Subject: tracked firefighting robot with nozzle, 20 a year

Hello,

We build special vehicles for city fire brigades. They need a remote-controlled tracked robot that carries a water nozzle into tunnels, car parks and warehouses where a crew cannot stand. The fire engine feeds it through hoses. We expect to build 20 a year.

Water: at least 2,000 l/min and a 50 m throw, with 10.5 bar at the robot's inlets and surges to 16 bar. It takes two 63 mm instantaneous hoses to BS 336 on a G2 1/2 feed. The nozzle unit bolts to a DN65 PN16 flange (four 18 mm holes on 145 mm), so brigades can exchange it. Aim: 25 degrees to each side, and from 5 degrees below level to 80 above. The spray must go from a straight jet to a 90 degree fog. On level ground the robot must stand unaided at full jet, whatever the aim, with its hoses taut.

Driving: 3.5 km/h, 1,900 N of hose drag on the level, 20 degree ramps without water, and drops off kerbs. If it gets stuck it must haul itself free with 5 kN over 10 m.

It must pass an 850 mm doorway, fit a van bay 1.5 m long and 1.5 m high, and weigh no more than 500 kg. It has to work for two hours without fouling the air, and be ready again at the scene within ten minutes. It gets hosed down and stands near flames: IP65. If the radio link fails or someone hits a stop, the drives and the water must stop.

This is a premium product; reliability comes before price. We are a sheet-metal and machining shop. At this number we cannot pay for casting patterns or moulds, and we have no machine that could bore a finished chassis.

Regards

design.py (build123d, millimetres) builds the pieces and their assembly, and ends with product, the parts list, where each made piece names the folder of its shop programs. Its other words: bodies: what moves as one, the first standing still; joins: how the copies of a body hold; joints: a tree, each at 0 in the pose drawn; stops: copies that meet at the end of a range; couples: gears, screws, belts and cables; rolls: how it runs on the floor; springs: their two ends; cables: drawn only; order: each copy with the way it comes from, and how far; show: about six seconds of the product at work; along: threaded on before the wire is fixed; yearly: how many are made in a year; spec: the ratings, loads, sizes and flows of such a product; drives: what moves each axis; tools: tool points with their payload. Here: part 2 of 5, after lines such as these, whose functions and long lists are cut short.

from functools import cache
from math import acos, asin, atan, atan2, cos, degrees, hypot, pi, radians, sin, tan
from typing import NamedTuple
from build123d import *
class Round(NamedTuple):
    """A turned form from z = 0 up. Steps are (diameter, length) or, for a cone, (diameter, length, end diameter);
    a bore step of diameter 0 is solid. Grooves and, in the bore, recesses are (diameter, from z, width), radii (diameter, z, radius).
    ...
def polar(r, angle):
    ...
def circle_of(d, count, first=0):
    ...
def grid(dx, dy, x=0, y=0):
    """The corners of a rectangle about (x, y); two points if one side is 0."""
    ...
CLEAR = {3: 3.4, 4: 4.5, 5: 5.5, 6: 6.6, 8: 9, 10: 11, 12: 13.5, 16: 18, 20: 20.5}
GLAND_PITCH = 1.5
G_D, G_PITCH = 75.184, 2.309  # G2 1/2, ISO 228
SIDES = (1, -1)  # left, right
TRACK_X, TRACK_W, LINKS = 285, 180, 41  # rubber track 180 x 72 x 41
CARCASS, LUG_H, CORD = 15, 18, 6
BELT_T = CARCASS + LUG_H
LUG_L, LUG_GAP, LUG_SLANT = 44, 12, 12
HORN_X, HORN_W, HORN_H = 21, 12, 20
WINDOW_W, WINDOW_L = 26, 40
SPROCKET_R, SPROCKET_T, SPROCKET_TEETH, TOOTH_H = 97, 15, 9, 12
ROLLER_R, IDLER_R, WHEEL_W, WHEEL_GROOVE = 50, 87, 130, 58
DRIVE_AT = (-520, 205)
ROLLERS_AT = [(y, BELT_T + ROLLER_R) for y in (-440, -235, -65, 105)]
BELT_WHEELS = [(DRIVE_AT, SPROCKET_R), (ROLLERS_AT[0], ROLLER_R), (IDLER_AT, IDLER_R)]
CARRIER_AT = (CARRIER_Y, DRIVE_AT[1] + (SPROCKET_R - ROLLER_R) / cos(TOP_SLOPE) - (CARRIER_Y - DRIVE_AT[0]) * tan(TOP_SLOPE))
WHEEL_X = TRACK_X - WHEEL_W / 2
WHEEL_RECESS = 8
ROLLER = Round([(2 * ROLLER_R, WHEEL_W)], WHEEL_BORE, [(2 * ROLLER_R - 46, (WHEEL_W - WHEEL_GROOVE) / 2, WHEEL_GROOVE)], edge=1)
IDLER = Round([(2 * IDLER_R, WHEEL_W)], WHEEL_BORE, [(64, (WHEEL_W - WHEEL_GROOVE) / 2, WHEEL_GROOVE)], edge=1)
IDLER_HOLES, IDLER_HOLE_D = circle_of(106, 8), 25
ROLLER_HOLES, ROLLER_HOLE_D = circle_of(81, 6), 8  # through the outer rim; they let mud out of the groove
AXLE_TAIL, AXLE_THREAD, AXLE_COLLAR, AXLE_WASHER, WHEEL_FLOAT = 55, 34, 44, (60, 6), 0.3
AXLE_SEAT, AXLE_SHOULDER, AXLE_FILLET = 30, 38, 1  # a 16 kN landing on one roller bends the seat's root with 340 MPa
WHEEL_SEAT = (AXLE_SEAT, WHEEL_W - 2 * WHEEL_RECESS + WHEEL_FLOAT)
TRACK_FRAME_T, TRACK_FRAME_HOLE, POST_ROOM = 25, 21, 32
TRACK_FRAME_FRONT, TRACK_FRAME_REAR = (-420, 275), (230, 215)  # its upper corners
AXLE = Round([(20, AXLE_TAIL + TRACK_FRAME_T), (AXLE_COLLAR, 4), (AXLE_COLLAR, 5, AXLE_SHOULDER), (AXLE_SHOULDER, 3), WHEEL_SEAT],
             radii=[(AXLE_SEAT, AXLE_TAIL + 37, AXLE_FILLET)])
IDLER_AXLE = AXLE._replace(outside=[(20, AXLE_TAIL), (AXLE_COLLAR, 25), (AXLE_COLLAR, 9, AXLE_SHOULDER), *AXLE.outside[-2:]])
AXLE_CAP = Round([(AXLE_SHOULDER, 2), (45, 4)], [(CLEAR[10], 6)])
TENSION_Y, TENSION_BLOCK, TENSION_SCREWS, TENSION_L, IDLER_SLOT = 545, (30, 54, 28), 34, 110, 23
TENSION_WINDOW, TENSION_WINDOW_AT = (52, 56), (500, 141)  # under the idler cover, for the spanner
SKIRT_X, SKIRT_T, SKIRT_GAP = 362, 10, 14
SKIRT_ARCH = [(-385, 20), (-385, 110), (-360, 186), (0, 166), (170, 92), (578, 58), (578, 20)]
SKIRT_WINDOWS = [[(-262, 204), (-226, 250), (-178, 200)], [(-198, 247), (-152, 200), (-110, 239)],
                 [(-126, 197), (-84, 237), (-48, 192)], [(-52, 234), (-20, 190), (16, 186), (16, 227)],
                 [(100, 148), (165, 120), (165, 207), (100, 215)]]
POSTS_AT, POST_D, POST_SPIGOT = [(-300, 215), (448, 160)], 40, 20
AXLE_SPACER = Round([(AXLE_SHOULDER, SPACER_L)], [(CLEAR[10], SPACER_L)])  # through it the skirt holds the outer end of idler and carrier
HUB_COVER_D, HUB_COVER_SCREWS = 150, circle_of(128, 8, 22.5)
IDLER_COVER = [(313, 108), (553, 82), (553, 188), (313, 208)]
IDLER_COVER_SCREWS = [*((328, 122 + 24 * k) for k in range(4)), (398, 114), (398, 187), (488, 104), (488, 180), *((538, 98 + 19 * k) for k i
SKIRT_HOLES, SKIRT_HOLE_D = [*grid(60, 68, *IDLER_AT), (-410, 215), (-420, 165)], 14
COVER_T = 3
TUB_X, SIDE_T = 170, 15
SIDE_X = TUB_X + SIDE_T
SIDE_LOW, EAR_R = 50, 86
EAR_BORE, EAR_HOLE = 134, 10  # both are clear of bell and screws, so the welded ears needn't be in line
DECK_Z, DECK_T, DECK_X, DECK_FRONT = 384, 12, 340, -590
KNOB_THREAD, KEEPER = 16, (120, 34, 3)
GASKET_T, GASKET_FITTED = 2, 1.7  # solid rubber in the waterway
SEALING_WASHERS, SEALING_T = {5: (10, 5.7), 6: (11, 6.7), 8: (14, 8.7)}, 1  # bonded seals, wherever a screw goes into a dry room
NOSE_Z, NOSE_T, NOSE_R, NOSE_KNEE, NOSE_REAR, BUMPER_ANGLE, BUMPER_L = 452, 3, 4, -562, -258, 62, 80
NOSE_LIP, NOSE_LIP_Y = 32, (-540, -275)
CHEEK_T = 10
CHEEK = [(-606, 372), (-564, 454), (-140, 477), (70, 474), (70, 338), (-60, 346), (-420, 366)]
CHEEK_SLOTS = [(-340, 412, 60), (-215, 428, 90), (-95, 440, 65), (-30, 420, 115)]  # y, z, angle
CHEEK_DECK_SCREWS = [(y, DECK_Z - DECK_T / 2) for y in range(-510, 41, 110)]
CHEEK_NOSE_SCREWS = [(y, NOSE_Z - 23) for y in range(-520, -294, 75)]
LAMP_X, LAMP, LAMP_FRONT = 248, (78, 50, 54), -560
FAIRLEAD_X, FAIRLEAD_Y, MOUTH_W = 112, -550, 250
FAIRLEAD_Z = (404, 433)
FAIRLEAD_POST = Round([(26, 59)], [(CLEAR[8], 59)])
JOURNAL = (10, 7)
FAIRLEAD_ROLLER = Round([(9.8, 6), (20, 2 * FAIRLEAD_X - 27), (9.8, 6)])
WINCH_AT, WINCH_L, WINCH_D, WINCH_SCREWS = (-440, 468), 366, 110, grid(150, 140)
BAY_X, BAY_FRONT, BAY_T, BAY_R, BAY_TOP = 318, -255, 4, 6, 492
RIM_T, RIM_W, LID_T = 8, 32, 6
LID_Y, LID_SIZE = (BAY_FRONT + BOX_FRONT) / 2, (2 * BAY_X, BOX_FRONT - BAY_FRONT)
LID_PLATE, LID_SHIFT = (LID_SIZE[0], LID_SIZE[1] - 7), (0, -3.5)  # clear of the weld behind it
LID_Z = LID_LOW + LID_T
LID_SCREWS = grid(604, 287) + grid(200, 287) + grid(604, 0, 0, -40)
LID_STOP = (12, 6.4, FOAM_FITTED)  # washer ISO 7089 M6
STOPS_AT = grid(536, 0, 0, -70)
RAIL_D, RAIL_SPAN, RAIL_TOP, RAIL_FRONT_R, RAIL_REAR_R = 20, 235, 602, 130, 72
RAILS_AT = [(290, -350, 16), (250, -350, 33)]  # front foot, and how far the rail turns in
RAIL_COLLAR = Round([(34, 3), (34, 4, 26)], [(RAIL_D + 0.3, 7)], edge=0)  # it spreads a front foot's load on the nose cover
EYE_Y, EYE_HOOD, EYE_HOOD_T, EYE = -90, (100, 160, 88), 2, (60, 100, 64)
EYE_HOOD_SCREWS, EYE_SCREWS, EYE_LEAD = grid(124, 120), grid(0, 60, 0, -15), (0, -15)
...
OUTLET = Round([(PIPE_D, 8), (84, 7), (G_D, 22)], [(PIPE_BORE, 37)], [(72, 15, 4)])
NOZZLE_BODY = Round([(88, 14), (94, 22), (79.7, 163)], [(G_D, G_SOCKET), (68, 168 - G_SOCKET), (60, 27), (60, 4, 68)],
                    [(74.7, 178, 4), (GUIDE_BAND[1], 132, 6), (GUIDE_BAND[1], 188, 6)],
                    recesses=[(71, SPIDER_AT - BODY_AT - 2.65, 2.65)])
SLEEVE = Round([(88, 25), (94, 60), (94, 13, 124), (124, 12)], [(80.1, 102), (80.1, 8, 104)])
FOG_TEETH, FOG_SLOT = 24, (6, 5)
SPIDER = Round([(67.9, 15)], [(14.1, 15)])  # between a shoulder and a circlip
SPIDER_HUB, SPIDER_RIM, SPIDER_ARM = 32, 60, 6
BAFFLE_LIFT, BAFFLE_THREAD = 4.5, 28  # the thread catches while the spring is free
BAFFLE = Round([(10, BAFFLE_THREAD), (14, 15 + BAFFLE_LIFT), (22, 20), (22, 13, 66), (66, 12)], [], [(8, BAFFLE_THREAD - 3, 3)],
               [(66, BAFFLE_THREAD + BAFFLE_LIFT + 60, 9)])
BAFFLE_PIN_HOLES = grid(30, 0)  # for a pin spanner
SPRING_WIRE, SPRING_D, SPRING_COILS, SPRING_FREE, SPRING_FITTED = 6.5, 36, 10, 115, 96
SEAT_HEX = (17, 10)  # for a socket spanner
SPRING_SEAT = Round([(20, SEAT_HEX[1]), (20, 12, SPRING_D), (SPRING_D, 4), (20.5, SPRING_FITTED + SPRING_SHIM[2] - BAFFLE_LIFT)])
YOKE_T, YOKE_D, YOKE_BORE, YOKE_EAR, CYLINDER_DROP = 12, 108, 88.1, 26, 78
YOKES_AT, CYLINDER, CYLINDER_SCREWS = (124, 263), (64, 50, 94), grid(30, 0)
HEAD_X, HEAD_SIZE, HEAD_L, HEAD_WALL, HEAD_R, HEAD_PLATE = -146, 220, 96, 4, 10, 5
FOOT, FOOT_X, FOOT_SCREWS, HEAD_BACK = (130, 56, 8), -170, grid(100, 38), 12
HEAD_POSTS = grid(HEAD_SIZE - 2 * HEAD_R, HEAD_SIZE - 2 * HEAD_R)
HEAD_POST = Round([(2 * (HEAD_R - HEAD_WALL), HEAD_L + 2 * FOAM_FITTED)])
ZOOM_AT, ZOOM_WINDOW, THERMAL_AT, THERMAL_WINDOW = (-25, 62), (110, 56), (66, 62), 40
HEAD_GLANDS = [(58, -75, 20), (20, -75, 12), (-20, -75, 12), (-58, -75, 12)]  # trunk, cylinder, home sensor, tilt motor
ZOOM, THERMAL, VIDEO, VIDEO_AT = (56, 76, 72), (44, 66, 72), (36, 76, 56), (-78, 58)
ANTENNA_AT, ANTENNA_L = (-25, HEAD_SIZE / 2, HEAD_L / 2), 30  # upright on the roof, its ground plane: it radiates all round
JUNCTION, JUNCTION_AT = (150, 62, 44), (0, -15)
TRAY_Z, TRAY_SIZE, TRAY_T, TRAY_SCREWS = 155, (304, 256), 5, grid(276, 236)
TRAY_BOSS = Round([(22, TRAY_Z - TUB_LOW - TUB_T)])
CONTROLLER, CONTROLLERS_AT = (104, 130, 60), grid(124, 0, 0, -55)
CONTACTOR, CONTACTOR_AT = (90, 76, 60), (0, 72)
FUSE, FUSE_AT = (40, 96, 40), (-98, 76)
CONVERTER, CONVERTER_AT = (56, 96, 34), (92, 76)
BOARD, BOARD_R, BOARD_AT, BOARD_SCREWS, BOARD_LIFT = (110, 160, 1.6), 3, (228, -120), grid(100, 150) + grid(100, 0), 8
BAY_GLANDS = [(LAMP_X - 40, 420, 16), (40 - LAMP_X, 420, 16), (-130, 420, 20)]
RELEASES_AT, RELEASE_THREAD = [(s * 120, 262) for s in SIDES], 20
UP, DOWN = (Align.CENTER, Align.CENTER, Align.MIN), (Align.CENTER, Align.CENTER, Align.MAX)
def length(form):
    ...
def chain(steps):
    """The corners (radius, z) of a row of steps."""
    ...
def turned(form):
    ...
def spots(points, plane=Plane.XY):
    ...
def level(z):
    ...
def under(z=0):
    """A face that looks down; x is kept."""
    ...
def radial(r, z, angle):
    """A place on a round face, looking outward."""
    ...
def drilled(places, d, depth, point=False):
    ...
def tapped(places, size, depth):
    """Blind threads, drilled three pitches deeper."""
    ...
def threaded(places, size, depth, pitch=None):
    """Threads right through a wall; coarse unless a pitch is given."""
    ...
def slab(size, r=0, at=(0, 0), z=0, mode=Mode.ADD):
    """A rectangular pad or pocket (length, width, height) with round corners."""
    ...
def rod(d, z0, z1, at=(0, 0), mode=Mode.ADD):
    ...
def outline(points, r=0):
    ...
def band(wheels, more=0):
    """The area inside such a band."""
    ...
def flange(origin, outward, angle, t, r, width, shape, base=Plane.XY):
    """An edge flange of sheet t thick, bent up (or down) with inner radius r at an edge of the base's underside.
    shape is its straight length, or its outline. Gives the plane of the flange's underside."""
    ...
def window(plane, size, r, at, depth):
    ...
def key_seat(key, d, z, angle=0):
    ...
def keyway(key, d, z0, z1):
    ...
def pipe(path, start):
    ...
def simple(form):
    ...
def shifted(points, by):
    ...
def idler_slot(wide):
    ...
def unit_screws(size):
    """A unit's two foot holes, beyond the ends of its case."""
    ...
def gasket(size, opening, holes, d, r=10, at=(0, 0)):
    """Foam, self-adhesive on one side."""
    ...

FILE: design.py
def make_keeper():
    """The slotted strip that each rear knob clamps on the door."""
    with BuildPart() as piece:
        with BuildSketch():
            with Locations((KEEPER[1] / 2 - KEEPER[0] / 2, 0)):
                SlotOverall(KEEPER[0], KEEPER[1])
            with Locations((-KEEPER[0] / 2, 0)):
                SlotOverall(KEEPER[0] / 2 + 10, 14, mode=Mode.SUBTRACT)
            Circle(CLEAR[8] / 2, mode=Mode.SUBTRACT)
        extrude(amount=KEEPER[2])
    return piece.part


def make_coaming():
    """Lies on its front wall: y is its height, z runs back from the wall's outer face."""
    bend, high = BAY_T + BAY_R, BAY_TOP - DECK_Z
    with BuildPart() as piece:
        slab((2 * (BAY_X - bend), high, BAY_T), at=(0, -high / 2))
        for s in SIDES:
            flange((s * (BAY_X - bend), -high / 2), (s, 0), 90, BAY_T, BAY_R, high, LID_SIZE[1] - bend)
        for x, z, size in BAY_GLANDS:
            threaded(spots([(x, DECK_Z - z)], level(BAY_T)), size, BAY_T, GLAND_PITCH)
    return piece.part


LID_OPENING = (LID_SIZE[0] - 2 * RIM_W, LID_SIZE[1] - 2 * RIM_W)


def make_hatch_rim():
    with BuildPart() as piece:
        with BuildSketch() as plate:
            Rectangle(*LID_SIZE)
            fillet(plate.vertices().group_by(Axis.Y)[0], BAY_T + BAY_R)
            RectangleRounded(*LID_OPENING, 6, mode=Mode.SUBTRACT)
        extrude(amount=RIM_T)
        threaded(spots(LID_SCREWS, level(RIM_T)), 6, RIM_T)
    return piece.part


def make_hatch_gasket():
    return gasket(LID_PLATE, LID_OPENING, LID_SCREWS, LID_STOP[0] + 0.5, at=LID_SHIFT)


def rail_places():
    """Each rail's front foot, with x toward its rear foot."""
    return [Pos(s * x, y, NOSE_Z) * Rot(0, 0, 90 + s * turn) for s in SIDES for x, y, turn in RAILS_AT]


def rail_feet(along):
    return [((p := (place * Pos(along, 0, 0)).position).X, p.Y) for place in rail_places()]


def make_hatch_lid():
    top = level(LID_T)
    with BuildPart() as piece:
        slab((*LID_PLATE, LID_T), BAY_T + BAY_R, LID_SHIFT)
        drilled(spots(LID_SCREWS, top), CLEAR[6], LID_T)
        drilled(spots(shifted(STOPS_AT, (0, -LID_Y)), top), 22.5, LID_T)  # 22 mm panel switch
        drilled(spots(shifted(rail_feet(RAIL_SPAN), (0, -LID_Y)), top), CLEAR[8], LID_T)
        drilled(spots(shifted(EYE_HOOD_SCREWS + EYE_SCREWS, (0, EYE_Y - LID_Y)), top), CLEAR[5], LID_T)
        threaded(spots(shifted([EYE_LEAD], (0, EYE_Y - LID_Y)), top), 12, LID_T, GLAND_PITCH)
    return piece.part


def make_eye_hood():
    """Origin under the middle of its roof."""
    t, (wide, long, high) = EYE_HOOD_T, EYE_HOOD
    with BuildPart() as piece:
        slab((wide - 4 * t, long, t))
        for s in SIDES:
            wall = flange((s * (wide / 2 - 2 * t), 0), (s, 0), -90, t, t, long, high - 4 * t)
            flange((0, high - 4 * t), (0, 1), 90, t, t, long, 18, wall)
        drilled(spots(EYE_HOOD_SCREWS, level(2 * t - high)), CLEAR[5], t)
    return piece.part


def make_rail():
    high, step = RAIL_TOP - NOSE_Z, LID_Z - NOSE_Z
    with BuildPart() as piece:
        with BuildLine(Plane.XZ) as path:
            Line((0, 0), (0, high - RAIL_FRONT_R))
            RadiusArc((0, high - RAIL_FRONT_R), (RAIL_FRONT_R, high), RAIL_FRONT_R)
            Line((RAIL_FRONT_R, high), (RAIL_SPAN - RAIL_REAR_R, high))
            RadiusArc((RAIL_SPAN - RAIL_REAR_R, high), (RAIL_SPAN, high - RAIL_REAR_R), RAIL_REAR_R)
            Line((RAIL_SPAN, high - RAIL_REAR_R), (RAIL_SPAN, step))
        with BuildSketch():
            Circle(RAIL_D / 2)
        sweep(path=path.wire())
        tapped([under().location, under(step).location * Pos(RAIL_SPAN, 0)], 8, 19)
    return piece.part


def make_rail_collar():
    return simple(RAIL_COLLAR)


def make_nose_cover():
    """Its top lies at z = 0 to NOSE_T; x and y are the robot's."""
    t, bend = NOSE_T, NOSE_T + NOSE_R
    knee = NOSE_KNEE + bend * tan(radians(BUMPER_ANGLE / 2))
    lip_y, lip_l = sum(NOSE_LIP_Y) / 2, NOSE_LIP_Y[1] - NOSE_LIP_Y[0]
    with BuildPart() as piece:
        slab((2 * DECK_X, NOSE_REAR - knee, t), at=(0, (NOSE_REAR + knee) / 2))
        for s in SIDES:
            slab((2 * bend, lip_l, t), at=(s * DECK_X, lip_y), mode=Mode.SUBTRACT)
            for y in grid(0, lip_l + 4, s * DECK_X, lip_y):
                slab((2 * bend + 8, 4, t), 1.9, y, mode=Mode.SUBTRACT)  # bend reliefs
            flange((s * (DECK_X - bend), lip_y), (s, 0), -90, t, NOSE_R, lip_l, NOSE_LIP - bend)
            drilled([Plane((s * DECK_X, y, z - NOSE_Z + t), z_dir=(s, 0, 0)).location for y, z in CHEEK_NOSE_SCREWS], 8.7, t)  # clinch nuts
        bumper = flange((0, knee), (0, -1), -BUMPER_ANGLE, t, NOSE_R, 2 * DECK_X, BUMPER_L)
        window(bumper, (MOUTH_W, 58), 5, (0, 38), 2 * t)
        for s in SIDES:
            window(bumper, (LAMP[0] + 8, 58), 5, (s * LAMP_X, 38), 2 * t)
        slab((WINCH_L + 12, WINCH_D + 14, t), 10, (0, WINCH_AT[0]), mode=Mode.SUBTRACT)
        drilled(spots(rail_feet(0), level(t)), CLEAR[8], t)
    return piece.part


def make_cheek():
    with BuildPart() as piece:
        extrude(outline(CHEEK, 5), CHEEK_T)
        with BuildSketch():
            for y, z, angle in CHEEK_SLOTS:
                with Locations((y, z)):
                    SlotOverall(48, 14, rotation=angle)
        extrude(amount=CHEEK_T, mode=Mode.SUBTRACT)
        drilled(spots(CHEEK_DECK_SCREWS + CHEEK_NOSE_SCREWS, level(CHEEK_T)), CLEAR[6], CHEEK_T)
    return piece.part


def make_fairlead_post():
    with BuildPart() as piece:
        turned(FAIRLEAD_POST)
        drilled([radial(13, z - DECK_Z, 0) for z in FAIRLEAD_Z], *JOURNAL)
    return piece.part


def make_fairlead_roller():
    return simple(FAIRLEAD_ROLLER)


def make_upper_roller():
    return simple(FAIRLEAD_ROLLER)


def make_tray_boss():
    with BuildPart() as piece:
        turned(TRAY_BOSS)
        tapped([level(length(TRAY_BOSS)).location], 6, 13)
    return piece.part


TRAY_UNITS = [(CONTROLLER, CONTROLLERS_AT[0]), (CONTROLLER, CONTROLLERS_AT[1]), (CONTACTOR, CONTACTOR_AT), (FUSE, FUSE_AT), (CONVERTER, CONVERTER_AT)]
TRAY_UNIT_SCREWS = [p for size, at in TRAY_UNITS for p in shifted(unit_screws(size), at)]


def make_tray():
    with BuildPart() as piece:
        slab((*TRAY_SIZE, TRAY_T), 16)
        drilled(spots(TRAY_SCREWS, level(TRAY_T)), CLEAR[6], TRAY_T)
        threaded(spots(TRAY_UNIT_SCREWS, level(TRAY_T)), 4, TRAY_T)
    return piece.part


def make_control_board():
    with BuildPart() as piece:
        slab(BOARD, BOARD_R)
        drilled(spots(BOARD_SCREWS, level(BOARD[2])), 3.2, BOARD[2])
    return piece.part


# ---------------------------------------------------------------- running gear
def make_roller():
    with BuildPart() as piece:
        turned(ROLLER)
        drilled(spots(ROLLER_HOLES, level(WHEEL_W)), ROLLER_HOLE_D, (WHEEL_W - WHEEL_GROOVE) / 2)
    return piece.part


def make_idler():
    with BuildPart() as piece:
        turned(IDLER)
        drilled(spots(IDLER_HOLES, level(WHEEL_W)), IDLER_HOLE_D, WHEEL_W)
    return piece.part


def stub_axle(form, bar_at):
    with BuildPart() as piece:
        turned(form)
        tapped([level(length(form)).location], 10, 22)
        d = 2 * [r for r, z in chain(form.outside) if z < bar_at][-1]
        drilled([radial(d / 2, bar_at, 90)], 10, d)  # a bar holds it here while its nut is tightened
    return piece.part


def make_axle():
    return stub_axle(AXLE, length(AXLE) - 40)


def make_idler_axle():
    return stub_axle(IDLER_AXLE, AXLE_TAIL + 16)


def make_track_frame():
    """Not welded, so it keeps its temper. It is cut back for the bell, and notched round two posts and their welds."""
    (front, high), (rear, low) = TRACK_FRAME_FRONT, TRACK_FRAME_REAR
    top = lambda y: (y, low + (high - low) * (rear - y) / (rear - front))
    notches = [p for y, z in (CARRIER_AT, POSTS_AT[0])
               for p in (top(y + POST_ROOM), (y + POST_ROOM, z - POST_ROOM), (y - POST_ROOM, z - POST_ROOM), top(y - POST_ROOM))]
    nose = ROLLERS_AT[0][0] - 33
    with BuildPart() as piece:
        extrude(outline([(nose, SIDE_LOW), (rear - 60, SIDE_LOW), (rear, SIDE_LOW + 60), top(rear), *notches, top(front), (front, 170), (nose, 120)], 20), TRACK_FRAME_T)
        drilled(spots(ROLLERS_AT, level(TRACK_FRAME_T)), TRACK_FRAME_HOLE, TRACK_FRAME_T)
    return piece.part


def make_axle_washer():
    """One under the axle's collar and one under its nut, to spread its moment in the aluminium."""
    d, t = AXLE_WASHER
    return simple(Round([(d, t)], [(CLEAR[20], t)], edge=0))


def make_axle_cap():
    return simple(AXLE_CAP)


def make_axle_spacer():
    return simple(AXLE_SPACER)


def make_tension_block():
    long, high, thick = TENSION_BLOCK
    with BuildPart() as piece:
        slab(TENSION_BLOCK)
        drilled(spots(grid(0, TENSION_SCREWS), level(thick)), CLEAR[8], thick)
        threaded([Plane((long / 2, 0, thick / 2), z_dir=(1, 0, 0)).location], 12, long)
    return piece.part


SKIRT_POST = Round([(POST_SPIGOT, SIDE_T), (POST_D, SKIRT_X - SIDE_X)])
CARRIER_POST = Round([(POST_SPIGOT, SIDE_T), (POST_D, WHEEL_X + WHEEL_RECESS - SIDE_X), WHEEL_SEAT],
                     radii=[(AXLE_SEAT, WHEEL_X + WHEEL_RECESS - TUB_X, AXLE_FILLET)])


def make_skirt_post():
    with BuildPart() as piece:
        turned(SKIRT_POST)
        tapped([level(length(SKIRT_POST)).location], 10, 24)
    return piece.part


def make_carrier_post():
    with BuildPart() as piece:
        turned(CARRIER_POST)
        tapped([level(length(CARRIER_POST)).location], 10, 22)
    return piece.part


def make_skirt():
    top = level(SKIRT_T)
    with BuildPart() as piece:
        extrude(band(BELT_WHEELS, -SKIRT_GAP), SKIRT_T)
        extrude(outline(SKIRT_ARCH, 16), SKIRT_T, mode=Mode.SUBTRACT)
        for points in SKIRT_WINDOWS:
            extrude(outline(points, 7), SKIRT_T, mode=Mode.SUBTRACT)
        drilled(spots([DRIVE_AT], top), 100, SKIRT_T)
        drilled(spots([ROLLERS_AT[0]], top), 30, SKIRT_T)
        drilled(spots(SKIRT_HOLES, top), SKIRT_HOLE_D, SKIRT_T)
        drilled(spots([*POSTS_AT, CARRIER_AT], top), CLEAR[10], SKIRT_T)
        threaded(spots(shifted(HUB_COVER_SCREWS, DRIVE_AT) + IDLER_COVER_SCREWS, top), 6, SKIRT_T)
        extrude(idler_slot(CLEAR[10]), SKIRT_T, mode=Mode.SUBTRACT)
        slab((*TENSION_WINDOW, SKIRT_T), 8, TENSION_WINDOW_AT, mode=Mode.SUBTRACT)
    return piece.part


def make_hub_cover():
    with BuildPart() as piece:
        rod(HUB_COVER_D, 0, COVER_T)
        drilled(spots(HUB_COVER_SCREWS, level(COVER_T)), CLEAR[6], COVER_T)
        drilled(spots(circle_of(64, 6), level(COVER_T)), 20, COVER_T)
    return piece.part


def make_idler_cover():
    with BuildPart() as piece:
        extrude(outline(IDLER_COVER, 10), COVER_T)
        drilled(spots(IDLER_COVER_SCREWS, level(COVER_T)), CLEAR[6], COVER_T)
        drilled(spots([POSTS_AT[1]], level(COVER_T)), 22, COVER_T)
    return piece.part


def belt_stations():
    """Places on the belt's inner face at every half link, y outward; the first is in front of the sprocket's tooth."""
    cord = band(BELT_WHEELS, CORD).face().outer_wire()
    start = cord.param_at_point(Vector(DRIVE_AT) + Vector(-SPROCKET_R - CORD, 0))
    places = []
    for k in range(2 * LINKS):
        u = (start + k / (2 * LINKS)) % 1
        p, along = cord.position_at(u), cord.tangent_at(u)
        out = along.cross(Vector(0, 0, 1))
        out *= 1 if out.dot(p - Vector(0, 140)) > 0 else -1
        places.append(Plane(p - out * CORD, out.cross(Vector(0, 0, 1)), (0, 0, 1)).location)
    return places


def make_belt():
    """Bought rubber track with steel core bars; z is across it."""
    half, places = TRACK_W / 2, belt_stations()
    with BuildPart() as lug:
        tread = lambda long: outline([(-long / 2, LUG_GAP), (long / 2, LUG_GAP), (long / 2 + LUG_SLANT, half), (LUG_SLANT - long / 2, half)])
        loft([Plane.XZ.offset(6 - CARCASS) * tread(LUG_L + 4), Plane.XZ.offset(-BELT_T - 2) * tread(LUG_L - 9)], ruled=True)
    with BuildPart() as horns:
        for z in (HORN_X, -HORN_X):
            extrude(level(z) * outline([(-15, 4), (-7, -HORN_H), (7, -HORN_H), (15, 4)]), HORN_W / 2, both=True)
    with BuildPart() as piece:
        extrude(band(BELT_WHEELS, CARCASS), half, both=True)
        extrude(band(BELT_WHEELS), half, both=True, mode=Mode.SUBTRACT)
        with Locations(*places[0::2]):
            add(lug.part)
        with Locations(*places[1::2]):
            add(mirror(lug.part, Plane.XY, mode=Mode.PRIVATE))
            add(horns.part)
        with Locations(*(p * Pos(0, 4) for p in places[0::2])):
            Box(WINDOW_L, 2 * CARCASS - 6, WINDOW_W - 4, mode=Mode.SUBTRACT)
        extrude(band(BELT_WHEELS, BELT_T), half + 1, both=True, mode=Mode.INTERSECT)
    return piece.part


def make_sprocket():
    with BuildPart() as piece:
        with BuildSketch() as plate:
            Circle(SPROCKET_R)
            with PolarLocations(0, SPROCKET_TEETH, 180):
                add(outline([(SPROCKET_R - 6, -18), (SPROCKET_R + TOOTH_H, -10), (SPROCKET_R + TOOTH_H, 10), (SPROCKET_R - 6, 18)]))
            fillet([v for v in plate.vertices() if hypot(v.X, v.Y) > SPROCKET_R - 1 and abs(v.Y) > 1], 4)
            Circle(30.15, mode=Mode.SUBTRACT)
        extrude(amount=SPROCKET_T)
        threaded(spots(HUB_SCREWS, level(SPROCKET_T)), 10, SPROCKET_T)
    return piece.part


# ---------------------------------------------------------------- track drive
def make_motor_housing():
    """x points to the robot's rear."""
    r = BARREL_D / 2
    at = lambda station: level(station - HOUSING_X)
    with BuildPart() as flute:
        turned(Round([(FLUTE_D, FLUTE_SPAN[1] - FLUTE_SPAN[0])], edge=0))
        with Locations((0, 0, 0), (0, 0, FLUTE_SPAN[1] - FLUTE_SPAN[0])):
            Sphere(FLUTE_D / 2, rotation=(0, 0, 0))
    with BuildPart() as piece:
        turned(HOUSING)
        with Locations(at(FLUTE_SPAN[0])), PolarLocations(r + FLUTE_D / 2 - FLUTE_DEEP, FLUTES):
            add(flute.part, mode=Mode.SUBTRACT)
        for port, seat, size in ((radial(PORT_FLAT, PORT_X - HOUSING_X, 0), PORT_SEAT, 25), (radial(RELEASE_FLAT, RELEASE_X - HOUSING_X, RELEASE_ANGLE), RELEASE_SEAT, 12)):
            drilled([port * Pos(0, 0, 5)], seat, 5)
            threaded([port], size, 12, GLAND_PITCH)
        drilled([radial(r, RING_SCREW_X - HOUSING_X, a) for a in RING_SCREW_ANGLES], CLEAR[5], 13)
        tapped(spots(SHIELD_SCREWS, under(SHIELD_X + 10 - HOUSING_X)), 6, 12)
        threaded(spots(REDUCER_SCREWS, at(REDUCER_X)), 6, REDUCER_X - WALL_X)
        tapped(spots(BELL_SCREWS, at(NECK_X)), 8, 19)
    return piece.part


def make_barrel_shim():
    with BuildPart() as piece:
        rod(NECK_D, 0, SHIM_T)
        drilled([level(SHIM_T).location], EAR_BORE, SHIM_T)
        drilled(spots(BELL_SCREWS, level(SHIM_T)), CLEAR[8], SHIM_T)
    return piece.part


def make_centre_ring():
    with BuildPart() as piece:
        turned(RING)
        tapped([radial(RING_MOUTH / 2, length(RING) / 2 + s * RING_SCREW_X, a) for s in SIDES for a in RING_SCREW_ANGLES], 5, 10.5)
    return piece.part


def make_end_shield():
    with BuildPart() as piece:
        turned(SHIELD)
        drilled(spots(SHIELD_SCREWS, level(10)), CLEAR[6], 10)
        threaded(spots(BRAKE_SCREWS, level(10)), 5, 10)
        drilled(spots([SHIELD_LEAD], level(10)), 22, 10)
    return piece.part


def make_rotor_shaft():
    with BuildPart() as piece:
        turned(ROTOR_SHAFT)
        for z in SMALL_KEYS_AT:
            key_seat(SMALL_KEY, 19, z)
        drilled([under().location], *HOLDER_SPIGOT)
    return piece.part


def make_magnet_holder():
    with BuildPart() as piece:
        turned(MAGNET_HOLDER)
        drilled([under().location], ENCODER_MAGNET[0] + 0.1, ENCODER_MAGNET[1])
    return piece.part


def make_bell():
    with BuildPart() as piece:
        turned(BELL)
        drilled(spots(BELL_SCREWS, level(SIDE_X + 12 - BELL_X)), CLEAR[8], 12)
    return piece.part


def make_output_shaft():
    with BuildPart() as piece:
        turned(OUTPUT_SHAFT)
        for z in BIG_KEYS_AT:
            key_seat(BIG_KEY, OUTPUT_SEAT, z)
        tapped([level(length(OUTPUT_SHAFT)).location], 12, 26)
    return piece.part


def make_output_spacer():
    return simple(OUTPUT_SPACER)


def make_seal_race():
    return simple(SEAL_RACE)


HUB_FLANGE = TRACK_X + SPROCKET_T / 2 + 12


def make_hub():
    with BuildPart() as piece:
        turned(HUB)
        keyway(BIG_KEY, 35, 0, length(HUB))
        drilled(spots(HUB_SCREWS, level(HUB_FLANGE - HUB_X)), CLEAR[10], 12)
    return piece.part


def make_hub_cap():
    return simple(HUB_CAP)


# ---------------------------------------------------------------- pedestal and feed
def make_base_plate():
    with BuildPart() as piece:
        slab((*BASE_SIZE, BASE_T), 20)
        slab((220, 90, BASE_T), 20, mode=Mode.SUBTRACT)
        drilled(spots(BASE_SCREWS, level(BASE_T)), CLEAR[8], BASE_T)
    return piece.part

def make_pedestal():
    """Origin under the middle of its top. Front and back overlap the ends, and the corners are welded."""
    t, r, high = PEDESTAL_T, PEDESTAL_R, PEDESTAL_Z - BASE_Z
    lean = [atan2(high, (foot - top) / 2) for top, foot in zip(PEDESTAL_TOP, PEDESTAL_FOOT)]
    half = [top / 2 - (r + t) * tan(a / 2) for top, a in zip(PEDESTAL_TOP, lean)]
    long = [(high - t - r * (1 - cos(a))) / sin(a) for a in lean]
    inner = lambda k, drop: half[k] + r * sin(lean[k]) + (drop - r * (1 - cos(lean[k]))) / tan(lean[k])
    with BuildPart() as piece:
        slab((2 * half[0], 2 * half[1], t))
        for s in SIDES:
            foot = inner(1, high - t) - 0.5
            edge = [(half[1] - 1, 0), (inner(1, r * (1 - cos(lean[0])) + 8 * sin(lean[0])) - 1.2, 8), (foot - 0.7, long[0])]
            flange((s * half[0], 0), (s, 0), -degrees(lean[0]), t, r, 2 * half[1] - 2, edge + [(-x, y) for x, y in edge[::-1]])
            edge = [(half[0] - 1, 0), (inner(0, r * (1 - cos(lean[1])) + 6 * sin(lean[1])) + 2, 6), (inner(0, high - t) + 2, long[1])]
            wall = flange((0, s * half[1]), (0, s), -degrees(lean[1]), t, r, 2 * half[0] - 2, edge + [(-x, y) for x, y in edge[::-1]])
            if s > 0:
                window(wall, (FEED_D + 9, 172), 30, (0, long[1]), 2 * t)  # for the feed pipe
        drilled([level(t).location], FEED_D + 0.4, t)
        threaded(spots([PEDESTAL_CLIP], level(t)), 5, t)
    return piece.part


def make_saddle():
    """Carries the feed pipe."""
    with BuildPart() as piece:
        extrude(outline([(-45, 0), (45, 0), (45, 24), (-45, 24)]), BASE_T)
        rod(FEED_D, 0, BASE_T, (0, FEED_Z - BASE_Z), Mode.SUBTRACT)
    return piece.part


def make_feed_pipe():
    return simple(Round([(FEED_D, FEED_L)], [(FEED_BORE, FEED_L)], edge=0))


def make_inlet_socket():
    with BuildPart() as piece:
        turned(INLET_SOCKET)
        drilled([radial(47, SENSOR_AT, 0)], 22, 4)
        threaded([radial(43, SENSOR_AT, 0)], 12, 12, GLAND_PITCH)
    return piece.part


def make_stand_flange():
    with BuildPart() as piece:
        turned(STAND_FLANGE)
        drilled(spots(FLANGE_HOLES, level(length(STAND_FLANGE))), CLEAR[16], FLANGE_T)
    return piece.part


def make_monitor_flange():
    with BuildPart() as piece:
        turned(MONITOR_FLANGE)
        drilled(spots(FLANGE_HOLES, level(FLANGE_T)), CLEAR[16], FLANGE_T)
    return piece.part


def make_flange_gasket():
    """Full face, DN65 PN16."""
    with BuildPart() as piece:
        rod(FLANGE_D - 1, 0, GASKET_T)
        rod(70, 0, GASKET_T, mode=Mode.SUBTRACT)
        drilled(spots(FLANGE_HOLES, level(GASKET_T)), CLEAR[16], GASKET_T)
    return piece.part


# ---------------------------------------------------------------- swivels
def make_swivel_body():
    with BuildPart() as piece:
        turned(SWIVEL_BODY)
        threaded(spots(SWIVEL_SCREWS, level(-CASE_T / 2 - SWIVEL_IN)), 5, 10)
        drilled([radial(41, WEEP_AT - SWIVEL_IN, a) for a in (0, 180)], WEEP_D, 8)
    return piece.part


def make_swivel_tail():
    with BuildPart() as piece:
        turned(TAIL)
        key_seat(WHEEL_KEY, TAIL_SEAT, -TAIL_IN)
        drilled([radial(COLLAR_D / 2, MAGNET_Z - TAIL_IN, 0)], 4.1, 2)  # home magnet
    return piece.part


def make_swivel_cover():
    top = level(length(SWIVEL_COVER))
    with BuildPart() as piece:
        turned(SWIVEL_COVER)
        drilled(spots(SWIVEL_SCREWS, level(COVER_RIM - WHEEL_HALF)), CLEAR[5], 10)
        tapped(spots(SENSOR_SCREWS, top), 3, 6)
        drilled(spots(STOP_PINS, top), STOP_PIN[0] - 0.01, STOP_DEEP + 0.5, point=True)
    return piece.part


def stop_lug(travel):
    """A sector about -x, welded to the tail's collar."""
    half = STOP_ANGLE - degrees(asin(STOP_PIN[0] / 2 / STOP_R)) - (travel[1] - travel[0]) / 2
    with BuildPart() as piece:
        with BuildSketch():
            Circle(LUG_R)
            Circle(COLLAR_D / 2, mode=Mode.SUBTRACT)
            add(outline([(0, 0), polar(2 * LUG_R, 180 - half), polar(2 * LUG_R, 180 + half)]), mode=Mode.INTERSECT)
        extrude(amount=LUG_T)
    return piece.part


def make_pan_lug():
    return stop_lug(TRAVELS[0])


def make_tilt_lug():
    return stop_lug(TRAVELS[1])


def worm_face(way):
    """An end face of the gear case's boss: way 1 takes the motor, -1 the hand wheel."""
    return Plane((CENTRES, way * CASE_BOSS[1] / 2, 0), (-1, 0, 0), (0, way, 0))


def case_plan():
    with BuildSketch() as plan:
        Circle(CASE_D / 2)
        Rectangle(CENTRES + CASE_BOSS[0] / 2, CASE_BOSS[1], align=(Align.MIN, Align.CENTER))
        fillet([v for v in plan.vertices() if 0 < v.X < CENTRES and abs(v.Y) > 1], 10)
        fillet(plan.vertices().group_by(Axis.X)[-1], 1)
    return plan.sketch


def make_gear_case():
    with BuildPart() as piece:
        extrude(case_plan(), CASE_T / 2, both=True)
        rod(CASE_BORE, -CASE_T / 2, CASE_T / 2, mode=Mode.SUBTRACT)
        with Locations(level(CASE_T / 2), under(-CASE_T / 2)):
            Cone(CASE_BORE / 2, CASE_BORE / 2 + CASE_LEAD_IN, CASE_LEAD_IN / tan(radians(CASE_LEAD_ANGLE)), align=DOWN, mode=Mode.SUBTRACT)
        for at in CASE_RELIEFS_AT:
            rod(CASE_RELIEF[0], -CASE_RELIEF[1] / 2, CASE_RELIEF[1] / 2, at, mode=Mode.SUBTRACT)
        drilled([worm_face(1).location], 32, CASE_BOSS[1])  # two 6002
        for way in (1, -1):
            tapped(spots(MOTOR_SCREWS, worm_face(way)), 4, 10)
        drilled(spots(SWIVEL_SCREWS, level(CASE_T / 2)), CLEAR[5], CASE_T)
    return piece.part


def tooth_gap():
    """One gap between involute teeth, about +x, in the wheel's plane."""
    r = WHEEL_D / 2
    angle = atan(tan(radians(PRESSURE_ANGLE)) / cos(radians(LEAD_ANGLE)))
    involute = lambda a: tan(a) - a
    flank = [polar(q, degrees((LEAD / 2 + BACKLASH) / 2 / r - involute(angle) + involute(acos(r * cos(angle) / q))))
             for q in (r - 1.25 * MODULE, r - 0.2 * MODULE, r + 1.2 * MODULE)]
    other = [(x, -y) for x, y in flank[::-1]]
    with BuildSketch() as gap:
        with BuildLine():
            ThreePointArc(*flank)
            Line(flank[-1], other[0])
            ThreePointArc(*other)
            Line(other[-1], flank[0])
        make_face()
    return gap.face()


def make_worm_wheel():
    wide = 2 * WHEEL_HALF
    twist = degrees(wide * tan(radians(LEAD_ANGLE)) / (WHEEL_D / 2))
    gap = Solid.extrude_linear_with_rotation(Rot(0, 0, -twist / 2) * tooth_gap(), (0, 0, 0), (0, 0, wide), twist)
    with BuildPart() as piece:
        turned(WHEEL_BLANK)
        with PolarLocations(0, WHEEL_TEETH):
            add(gap, mode=Mode.SUBTRACT)
        keyway(WHEEL_KEY, 70, 0, wide)
    return piece.part


WORM_GAP_ROOT = LEAD / 2 - 2.5 * MODULE * tan(radians(PRESSURE_ANGLE))


def make_worm():
    """Right-handed, one start; a thread's crest looks along +x in the middle of the thread."""
    root, flare = WORM_ROOT / 2, 2.5 * MODULE * tan(radians(PRESSURE_ANGLE))
    groove = Plane.XZ * outline([(root, -WORM_GAP_ROOT / 2), (root + 2.5 * MODULE, -WORM_GAP_ROOT / 2 - flare),
                                 (root + 2.5 * MODULE, WORM_GAP_ROOT / 2 + flare), (root, WORM_GAP_ROOT / 2)])
    turn = Solid.sweep(groove.face(), Wire([Edge.make_helix(LEAD, LEAD, root)]), is_frenet=True)
    with BuildPart() as piece:
        turned(WORM)
        for k in range(-5, 4):
            with Locations((0, 0, WORM_MID + (k + 0.5) * LEAD)):
                add(turn, mode=Mode.SUBTRACT)
        slab((20, *WORM_SLOT), z=length(WORM) - WORM_SLOT[1], mode=Mode.SUBTRACT)  # for the gearmotor's tang
        slab((2, 14, 10), at=(6, 0), z=WORM_FLAT_AT - 5, mode=Mode.SUBTRACT)  # flat for the set screw
    return piece.part


def make_motor_flange():
    with BuildPart() as piece:
        turned(MOTOR_FLANGE)
        drilled(spots(MOTOR_SCREWS, level(length(MOTOR_FLANGE) - MOTOR_RECESS[1])), CLEAR[4], MOTOR_SEAT)
        tapped([radial(CAN_MOUTH / 2, 6 + CAN_SCREW_Z, a) for a in (90, 270)], 4, 8)
    return piece.part


def make_motor_can():
    with BuildPart() as piece:
        turned(CAN)
        drilled([radial(37, CAN_SCREW_Z, a) for a in (90, 270)], CLEAR[4], 4)
        drilled([radial(CAN_FLAT + 2, CAN_GLAND_Z, 270)], CAN_SEAT, 2)
        threaded([radial(CAN_FLAT, CAN_GLAND_Z, 270)], 12, 7, GLAND_PITCH)
    return piece.part


def make_worm_cap():
    with BuildPart() as piece:
        turned(WORM_CAP)
        drilled(spots(MOTOR_SCREWS, level(length(WORM_CAP))), CLEAR[4], 6)
    return piece.part


def make_hand_wheel():
    with BuildPart() as piece:
        turned(HAND_WHEEL)
        drilled(spots(HAND_WHEEL_HOLES, level(length(HAND_WHEEL))), 25, 12)
        threaded([radial(15, HAND_SCREW_Z, 0)], 6, 10)
    return piece.part


def make_hand_knob():
    with BuildPart() as piece:
        turned(HAND_KNOB)
        for at in KNOB_FLUTES:
            rod(KNOB_FLUTE_D, HAND_KNOB.outside[0][1], length(HAND_KNOB), at, Mode.SUBTRACT)
        threaded([radial(15, HAND_SCREW_Z, 0)], 6, 10)
    return piece.part


LOOP_RISE, LOOP_END = LOOP_Z - PAN_Z - SWIVEL_OUT, TILT_X + SWIVEL_IN


def make_loop_pipe():
    """Origin on the pan tail: up, across, and round to the tilt swivel."""
    top, low = Vector(LOOP_X, 0, LOOP_RISE), Vector(LOOP_X, TILT_Y, LOOP_RISE + TILT_Z - LOOP_Z)
    with BuildPart() as piece:
        with BuildLine() as path:
            Line((0, 0, 0), (0, 0, LOOP_RISE - PIPE_R))
            TangentArc((0, 0, LOOP_RISE - PIPE_R), (-PIPE_R, 0, LOOP_RISE), tangent=(0, 0, 1))
            Line((-PIPE_R, 0, LOOP_RISE), top)
            ThreePointArc(top, (top + low) / 2 - Vector(PIPE_R, 0, 0), low)
            Line(low, (LOOP_END, low.Y, low.Z))
        pipe(path.wire(), Plane.XY)
    return piece.part


def make_clip_boss():
    with BuildPart() as piece:
        turned(CLIP_BOSS)
        tapped([level(length(CLIP_BOSS)).location], 5, 10)
    return piece.part


ELBOW_START = TILT_X + SWIVEL_OUT


def make_nozzle_elbow():
    """Origin on the tilt axis, z along the nozzle."""
    with BuildPart() as piece:
        with BuildLine() as path:
            Line((ELBOW_START, 0, 0), (-PIPE_R, 0, 0))
            TangentArc((-PIPE_R, 0, 0), (0, 0, PIPE_R), tangent=(1, 0, 0))
            Line((0, 0, PIPE_R), (0, 0, OUTLET_AT))
        pipe(path.wire(), Plane.YZ.offset(ELBOW_START))
    return piece.part


# ---------------------------------------------------------------- nozzle
def make_outlet():
    return simple(OUTLET)


def make_hose_washer():
    """In each G2 1/2 joint."""
    return simple(Round([(74.5, GASKET_T)], [(64, GASKET_T)], edge=0))


def make_nozzle_body():
    return simple(NOZZLE_BODY)


def make_sleeve():
    with BuildPart() as piece:
        turned(SLEEVE)
        with Locations(level(length(SLEEVE))), PolarLocations(55, FOG_TEETH):
            Box(24, *FOG_SLOT, align=DOWN, mode=Mode.SUBTRACT)
    return piece.part


def spider_ports():
    with BuildSketch() as ports:
        Circle(SPIDER_RIM / 2)
        Circle(SPIDER_HUB / 2, mode=Mode.SUBTRACT)
        with PolarLocations(SPIDER_RIM / 2, 3):
            Rectangle(SPIDER_RIM, SPIDER_ARM, mode=Mode.SUBTRACT)
        fillet(ports.vertices(), 3.5)
    return ports.sketch


def make_spider():
    with BuildPart() as piece:
        turned(SPIDER)
        extrude(spider_ports(), length(SPIDER), dir=(0, 0, 1), mode=Mode.SUBTRACT)
    return piece.part


def make_baffle():
    with BuildPart() as piece:
        turned(BAFFLE)
        drilled(spots(BAFFLE_PIN_HOLES, level(length(BAFFLE))), 5, 5)
    return piece.part


def seat_hexagon():
    with BuildSketch() as flats:
        RegularPolygon(SEAT_HEX[0] / 2, 6, major_radius=False)
    return flats.sketch


def make_spring_seat():
    with BuildPart() as piece:
        turned(SPRING_SEAT)
        rod(SPRING_D, 0, SEAT_HEX[1], mode=Mode.SUBTRACT)
        extrude(seat_hexagon(), SEAT_HEX[1])
        tapped([level(length(SPRING_SEAT)).location], 10, BAFFLE_THREAD + 2)
    return piece.part


def make_baffle_spring():
    return simple(Round([(SPRING_D, SPRING_FITTED)], [(SPRING_D - 2 * SPRING_WIRE, SPRING_FITTED)], edge=0))


def make_yoke():
    with BuildPart() as piece:
        extrude(band([((0, 0), YOKE_D / 2), ((0, -CYLINDER_DROP), YOKE_EAR)]), YOKE_T)
        drilled([level(YOKE_T).location], YOKE_BORE, YOKE_T)
        drilled(spots(shifted(CYLINDER_SCREWS + [(0, 0)], (0, -CYLINDER_DROP)), level(YOKE_T)), CLEAR[6], YOKE_T)
        threaded([radial(YOKE_D / 2, YOKE_T / 2, a) for a in (30, 150)], 6, 12)
    return piece.part


# ---------------------------------------------------------------- camera head; z runs from its back to its face
def make_head_foot():
    with BuildPart() as piece:
        slab(FOOT, 6)
        threaded(spots(FOOT_SCREWS, level(FOOT[2])), 6, FOOT[2])
    return piece.part


def make_head_case():
    inner = HEAD_SIZE - 2 * HEAD_WALL
    floor = Plane((FOOT_X - HEAD_X, -HEAD_SIZE / 2, HEAD_L / 2), (1, 0, 0), (0, -1, 0))
    with BuildPart() as piece:
        slab((HEAD_SIZE, HEAD_SIZE, HEAD_L), HEAD_R)
        slab((inner, inner, HEAD_L), HEAD_R - HEAD_WALL, mode=Mode.SUBTRACT)
        drilled(spots(FOOT_SCREWS, floor), CLEAR[6], HEAD_WALL)
        threaded([Plane(ANTENNA_AT, z_dir=(0, 1, 0)).location], 10, HEAD_WALL, 1)
    return piece.part


def make_head_gasket():
    return gasket((HEAD_SIZE, HEAD_SIZE), (HEAD_SIZE - 2 * HEAD_WALL, HEAD_SIZE - 2 * HEAD_WALL), [], 0, HEAD_R)


def make_head_post():
    with BuildPart() as piece:
        turned(HEAD_POST)
        tapped([under().location, level(length(HEAD_POST)).location], 6, 14)
    return piece.part


def make_head_face():
    with BuildPart() as piece:
        slab((HEAD_SIZE, HEAD_SIZE, HEAD_PLATE), HEAD_R)
        slab((*ZOOM_WINDOW, HEAD_PLATE), 18, ZOOM_AT, mode=Mode.SUBTRACT)
        rod(THERMAL_WINDOW, 0, HEAD_PLATE, THERMAL_AT, Mode.SUBTRACT)
        drilled(spots(HEAD_POSTS, level(HEAD_PLATE)), CLEAR[6], HEAD_PLATE)
    return piece.part


HEAD_UNITS = [(ZOOM, ZOOM_AT), (THERMAL, THERMAL_AT), (VIDEO, VIDEO_AT), (JUNCTION, JUNCTION_AT)]
HEAD_UNIT_SCREWS = [p for size, at in HEAD_UNITS for p in shifted(unit_screws(size), at)]


def make_head_back():
    top = level(HEAD_BACK)
    with BuildPart() as piece:
        slab((HEAD_SIZE, HEAD_SIZE, HEAD_BACK), HEAD_R)
        drilled(spots(HEAD_POSTS, top), CLEAR[6], HEAD_BACK)
        tapped(spots(HEAD_UNIT_SCREWS, top), 4, 6.5)
        for x, y, size in HEAD_GLANDS:
            threaded(spots([(x, y)], top), size, HEAD_BACK, GLAND_PITCH)
    return piece.part


# ---------------------------------------------------------------- bought parts
CAP_HEAD = {3: (5.5, 2.5), 4: (7, 3), 5: (8.5, 4), 6: (10, 5), 8: (13, 6), 10: (16, 8), 12: (18, 10)}  # ISO 4762: head, key
BUTTON_HEAD = {4: (7.6, 2.2, 2.5), 5: (9.5, 2.75, 3), 6: (10.5, 3.3, 4), 8: (14, 4.4, 5), 10: (17.5, 5.5, 6)}  # ISO 7380: head, height, key
HEX_NUT = {5: (8, 4.7), 12: (18, 10.8), 16: (24, 14.8), 20: (30, 18)}  # ISO 4032
BEARINGS = {"6002": (15, 32, 9), "6004": (20, 42, 12), "6206": (30, 62, 16), "6207": (35, 72, 17), "16014": (70, 110, 13)}
GLANDS = {12: (15, 22, 7.5), 16: (19, 25, 8), 20: (24, 30, 13), 25: (29, 34, 17)}  # across flats, height, bore


def hexagon(flats, z0, z1, mode=Mode.ADD):
    with BuildSketch(level(z0)) as face:
        RegularPolygon(flats / 2, 6, major_radius=False)
    extrude(face.sketch, z1 - z0, mode=mode)


@cache
def screw(name):
    standard, sizes = name.split(" M")
    size, long = map(int, sizes.split()[0].split("x"))
    with BuildPart() as piece:
        add(Pos(0, 0, -long) * simple(Round([(size * 0.8, 0.6, size), (size, long - 0.6)], edge=0)))
        if standard == "ISO4762":
            head, key = CAP_HEAD[size]
            turned(Round([(head, 0.9 * size), (head, 0.1 * size, 0.9 * head)], edge=0))
            hexagon(key, 0.45 * size, size, Mode.SUBTRACT)
        elif standard == "ISO7380":
            head, high, key = BUTTON_HEAD[size]
            turned(Round([(head, 0.15 * high), (head, 0.25 * high, 0.9 * head), (0.9 * head, 0.6 * high, 0.5 * head)], edge=0))
            hexagon(key, 0.35 * high, high, Mode.SUBTRACT)
        elif standard == "ISO4017":
            hexagon(HEX_NUT[size][0], 0, 0.625 * size)
        elif standard == "ISO4026":
            hexagon(size / 2, -size / 2, 0, Mode.SUBTRACT)
    return piece.part


def nut(size, high=None):
    with BuildPart() as piece:
        hexagon(HEX_NUT[size][0], 0, high or HEX_NUT[size][1])
        rod(size, 0, 20, mode=Mode.SUBTRACT)
    return piece.part


def lock_nut(size, high):
    flats, body = HEX_NUT[size]
    with BuildPart() as piece:
        add(nut(size))
        add(Pos(0, 0, body) * simple(Round([(0.94 * flats, high - body, 0.8 * flats)], [(size, high - body)], edge=0)))
    return piece.part


def sealing_washer(size):
    return tube(*SEALING_WASHERS[size], SEALING_T)


def tube(outer, bore, long):
    return simple(Round([(outer, long)], [(bore, long)], edge=0))


def clinch_nut():
    with BuildPart() as piece:
        rod(11, 0, 4)
        rod(8.7, -0.9, 0)
        rod(6, -1, 4, mode=Mode.SUBTRACT)
    return piece.part


def inner_ring(name, corner=0):
    bore, outer, wide = BEARINGS[name]
    return simple(Round([(bore + 0.32 * (outer - bore), wide)], [(bore, wide)], edge=corner))


def outer_ring(name):
    bore, outer, wide = BEARINGS[name]
    return tube(outer, bore + 0.32 * (outer - bore) + 0.6, wide)


def raced_rings(name):
    """The inner ring with its row of balls, and the outer ring whose race holds that row."""
    bore, outer, wide = BEARINGS[name]
    land, balls, side = bore + 0.32 * (outer - bore), bore + 0.65 * (outer - bore), wide / 4
    return (simple(Round([(land, side), (balls, wide - 2 * side), (land, side)], [(bore, wide)], edge=0)),
            simple(Round([(outer, wide)], [(land + 0.6, side - 0.05), (balls + 0.1, wide - 2 * side + 0.1), (land + 0.6, side - 0.05)], edge=0)))


def o_ring(bore, cord):
    with BuildPart() as piece:
        Torus((bore + cord) / 2, cord / 2)
    return piece.part


def parallel_key(key):
    with BuildPart() as piece:
        with BuildSketch():
            SlotOverall(key[2], key[0])
        extrude(amount=key[1])
    return piece.part


def gland(size):
    flats, high, bore = GLANDS[size]
    with BuildPart() as piece:
        turned(Round([(size, 6), (flats, high - 11), (flats, 5, flats - 4)], edge=0))
        hexagon(flats, 0, 4)
        rod(size, -8, 0)
        rod(bore, -8, high, mode=Mode.SUBTRACT)
    return piece.part


def grommet(hole, wall):
    with BuildPart() as piece:
        rod(hole + 4, 0, 2)
        rod(hole, -wall, 0)
        rod(hole + 2, -wall - 2, -wall)
        rod(hole - 5, -wall - 2, 2, mode=Mode.SUBTRACT)
    return piece.part


def keyed(outer, bore, long, key):
    with BuildPart() as piece:
        rod(outer, 0, long)
        rod(bore, 0, long, mode=Mode.SUBTRACT)
        keyway(key, bore, 0, long)
    return piece.part


def circlip():
    """DIN 471, 70 x 2.5, with its lugs."""
    with BuildPart() as piece:
        rod(77, 0, 2.5, (-1.6, 0))
        for at in grid(0, 14, 37, 0):
            rod(8, 0, 2.5, at)
            rod(3, 0, 2.5, at, Mode.SUBTRACT)
        rod(67, 0, 2.5, mode=Mode.SUBTRACT)
        slab((12, 6.4, 2.5), at=(36, 0), mode=Mode.SUBTRACT)
    return piece.part


def brake_circlip():
    """DIN 471, 19 x 1.2, with its lugs."""
    with BuildPart() as piece:
        rod(22, 0, BRAKE_RING_T, (-0.5, 0))
        for at in grid(0, 6, 10.5, 0):
            rod(4, 0, BRAKE_RING_T, at)
            rod(2, 0, BRAKE_RING_T, at, Mode.SUBTRACT)
        rod(BRAKE_GROOVE[0], 0, BRAKE_RING_T, mode=Mode.SUBTRACT)
        slab((8, 2.6, BRAKE_RING_T), at=(10, 0), mode=Mode.SUBTRACT)
    return piece.part


def bore_circlip():
    """DIN 472, 68 x 2.5."""
    with BuildPart() as piece:
        add(tube(71, 61, 2.5))
        slab((12, 14, 2.5), at=(33, 0), mode=Mode.SUBTRACT)
    return piece.part


def rope_eye():
    """Its swaged sleeve points along +z."""
    with BuildPart() as piece:
        rod(12, -4, 12)
        with Locations(Pos(0, 0, -16) * Rot(90, 0, 0)):
            Torus(13, 3.5)
        rod(6, 4, 12, mode=Mode.SUBTRACT)
    return piece.part


def stator():
    near, far = END_WINDINGS
    return simple(Round([(138, near), (150, STACK), (138, far)], [(108, near), (101.2, STACK), (108, far)], edge=0))


def brake_body():
    with BuildPart() as piece:
        turned(Round([(102, 38)], [(22, 9), (44.4, 29)], edge=1))
        with Locations(radial(48, RELEASE_X - BRAKE_X, RELEASE_ANGLE)):
            Cylinder(7, 20, align=UP)  # the hand release, with its seat for the cable's sleeve
        drilled(spots(BRAKE_SCREWS, level(38)), CLEAR[5], 38)
        drilled(spots(ENCODER_SCREWS, under()), 3, 9)
    return piece.part


def encoder():
    with BuildPart() as piece:
        rod(40, 0, 10)
        slab((12, 64, 3), 5)
        drilled(spots(ENCODER_SCREWS, level(3)), CLEAR[3], 3)
    return piece.part


def reducer_case():
    with BuildPart() as piece:
        turned(Round([(118, REDUCER_L)], [(26, 1.5), (40.4, 20.5), (84.4, 39.7), (70.4, 3.3)], edge=1))
        drilled(spots(REDUCER_SCREWS, level(REDUCER_L)), CLEAR[6], REDUCER_L)
        drilled(spots(REDUCER_SCREWS, level(REDUCER_L)), 11, 19)
    return piece.part


def reducer_carrier():
    """Its own bearing locates it in the case; the output shaft slides in its bore."""
    with BuildPart() as piece:
        turned(Round([(84, 39), (70, 3.5)], [(0, 1.5), (35.03, 41)]))
        keyway(BIG_KEY, 35.03, 1.5, 42.5)
    return piece.part


def motor_socket():
    """With its angled plug, whose tail points along +y."""
    out, high = SOCKET_TAIL
    with BuildPart() as piece:
        turned(Round([(48, 4), (40, 8), (46, 22), (40, 40)], radii=[(40, 74, 8)]))
        rod(SOCKET_D, -18, 0)
        with Locations(Plane((0, 0, out), z_dir=(0, 1, 0))):
            Cylinder(14, high, align=UP)
    return piece.part


def socket_nut():
    with BuildPart() as piece:
        hexagon(46, 0, 6)
        rod(SOCKET_D, 0, 6, mode=Mode.SUBTRACT)
    return piece.part


def release_handle():
    with BuildPart() as piece:
        add(plug_in((RELEASE_THREAD, 10), [(30, 20), (12, 30)]))
        with Locations(Plane((0, 0, 52), z_dir=(1, 0, 0))):
            Cylinder(8, 70)
    return piece.part


VALVE_AT = length(INLET_SOCKET) - G_ENGAGED
COUPLING_AT = VALVE_AT + length(VALVE) - G_ENGAGED
COUPLING_TOP = FEED_Z - FEED_R - COUPLING_AT


def hose_coupling():
    """A collecting head on a swivel nut; z points down and y ahead. The clappers that shut an unused inlet are inside it"""
    (high, deep), middle = CHEST, COUPLING_TOP - INLET_Z
    back, ears = Plane((0, -deep / 2, middle), (1, 0, 0), (0, -1, 0)), Plane((0, deep / 2, COUPLING_TOP - INLET_BAR_Z), (1, 0, 0), (0, -1, 0))
    inlet = simple(Round([(80, INLET_L - 35), (70, 14), (82, 8), (82, 13, 72)], edge=1))
    with BuildPart() as piece:
        turned(Round([G_NUT, (76, middle - G_NUT[1])], [(G_D, G_SOCKET), (63, middle - G_SOCKET)], edge=1))
        with BuildSketch(ears):
            RectangleRounded(*CHEST_EAR[:2], 10)
        extrude(amount=CHEST_EAR[2])
        for wall, mode in ((0, Mode.ADD), (6, Mode.SUBTRACT)):
            with BuildSketch(back.offset(-wall)):
                SlotCenterToCenter(INLETS_X[1] - INLETS_X[0], high - 2 * wall)
            extrude(amount=2 * wall - deep, mode=mode)
        rod(63, G_SOCKET, middle, mode=Mode.SUBTRACT)
        for x in INLETS_X:
            add(back.location * Pos(x, 0) * inlet)
            drilled([back.location * Pos(x, 0, INLET_L)], 60, INLET_L + 6)
        drilled(spots(INLET_BAR_SCREWS, ears.offset(CHEST_EAR[2])), CLEAR[10], CHEST_EAR[2])
    return piece.part


def valve_body():
    """z points down, against the flow; the piston slides in a pod on three ribs. Its seals and the pilot's drillings are left out"""
    d, long = VALVE_PISTON
    floor = VALVE_SEAT - VALVE_LIFT - long
    with BuildPart() as piece:
        turned(VALVE)
        add(Pos(0, 0, floor - 34) * simple(Round([(10, 30, d + 10), (d + 10, long + 2)])))
        with Locations(level(floor + long / 2)), PolarLocations(50, 3):
            Box(24, 6, 40)
        rod(d + 0.1, floor, floor + long, mode=Mode.SUBTRACT)
        slab(PILOT_BLOCK, 4, (SOLENOID_X + 2, 0), PILOT_AT)
        rod(SOLENOID[0], PILOT_AT - SOLENOID[1], PILOT_AT, (SOLENOID_X, 0))
    return piece.part
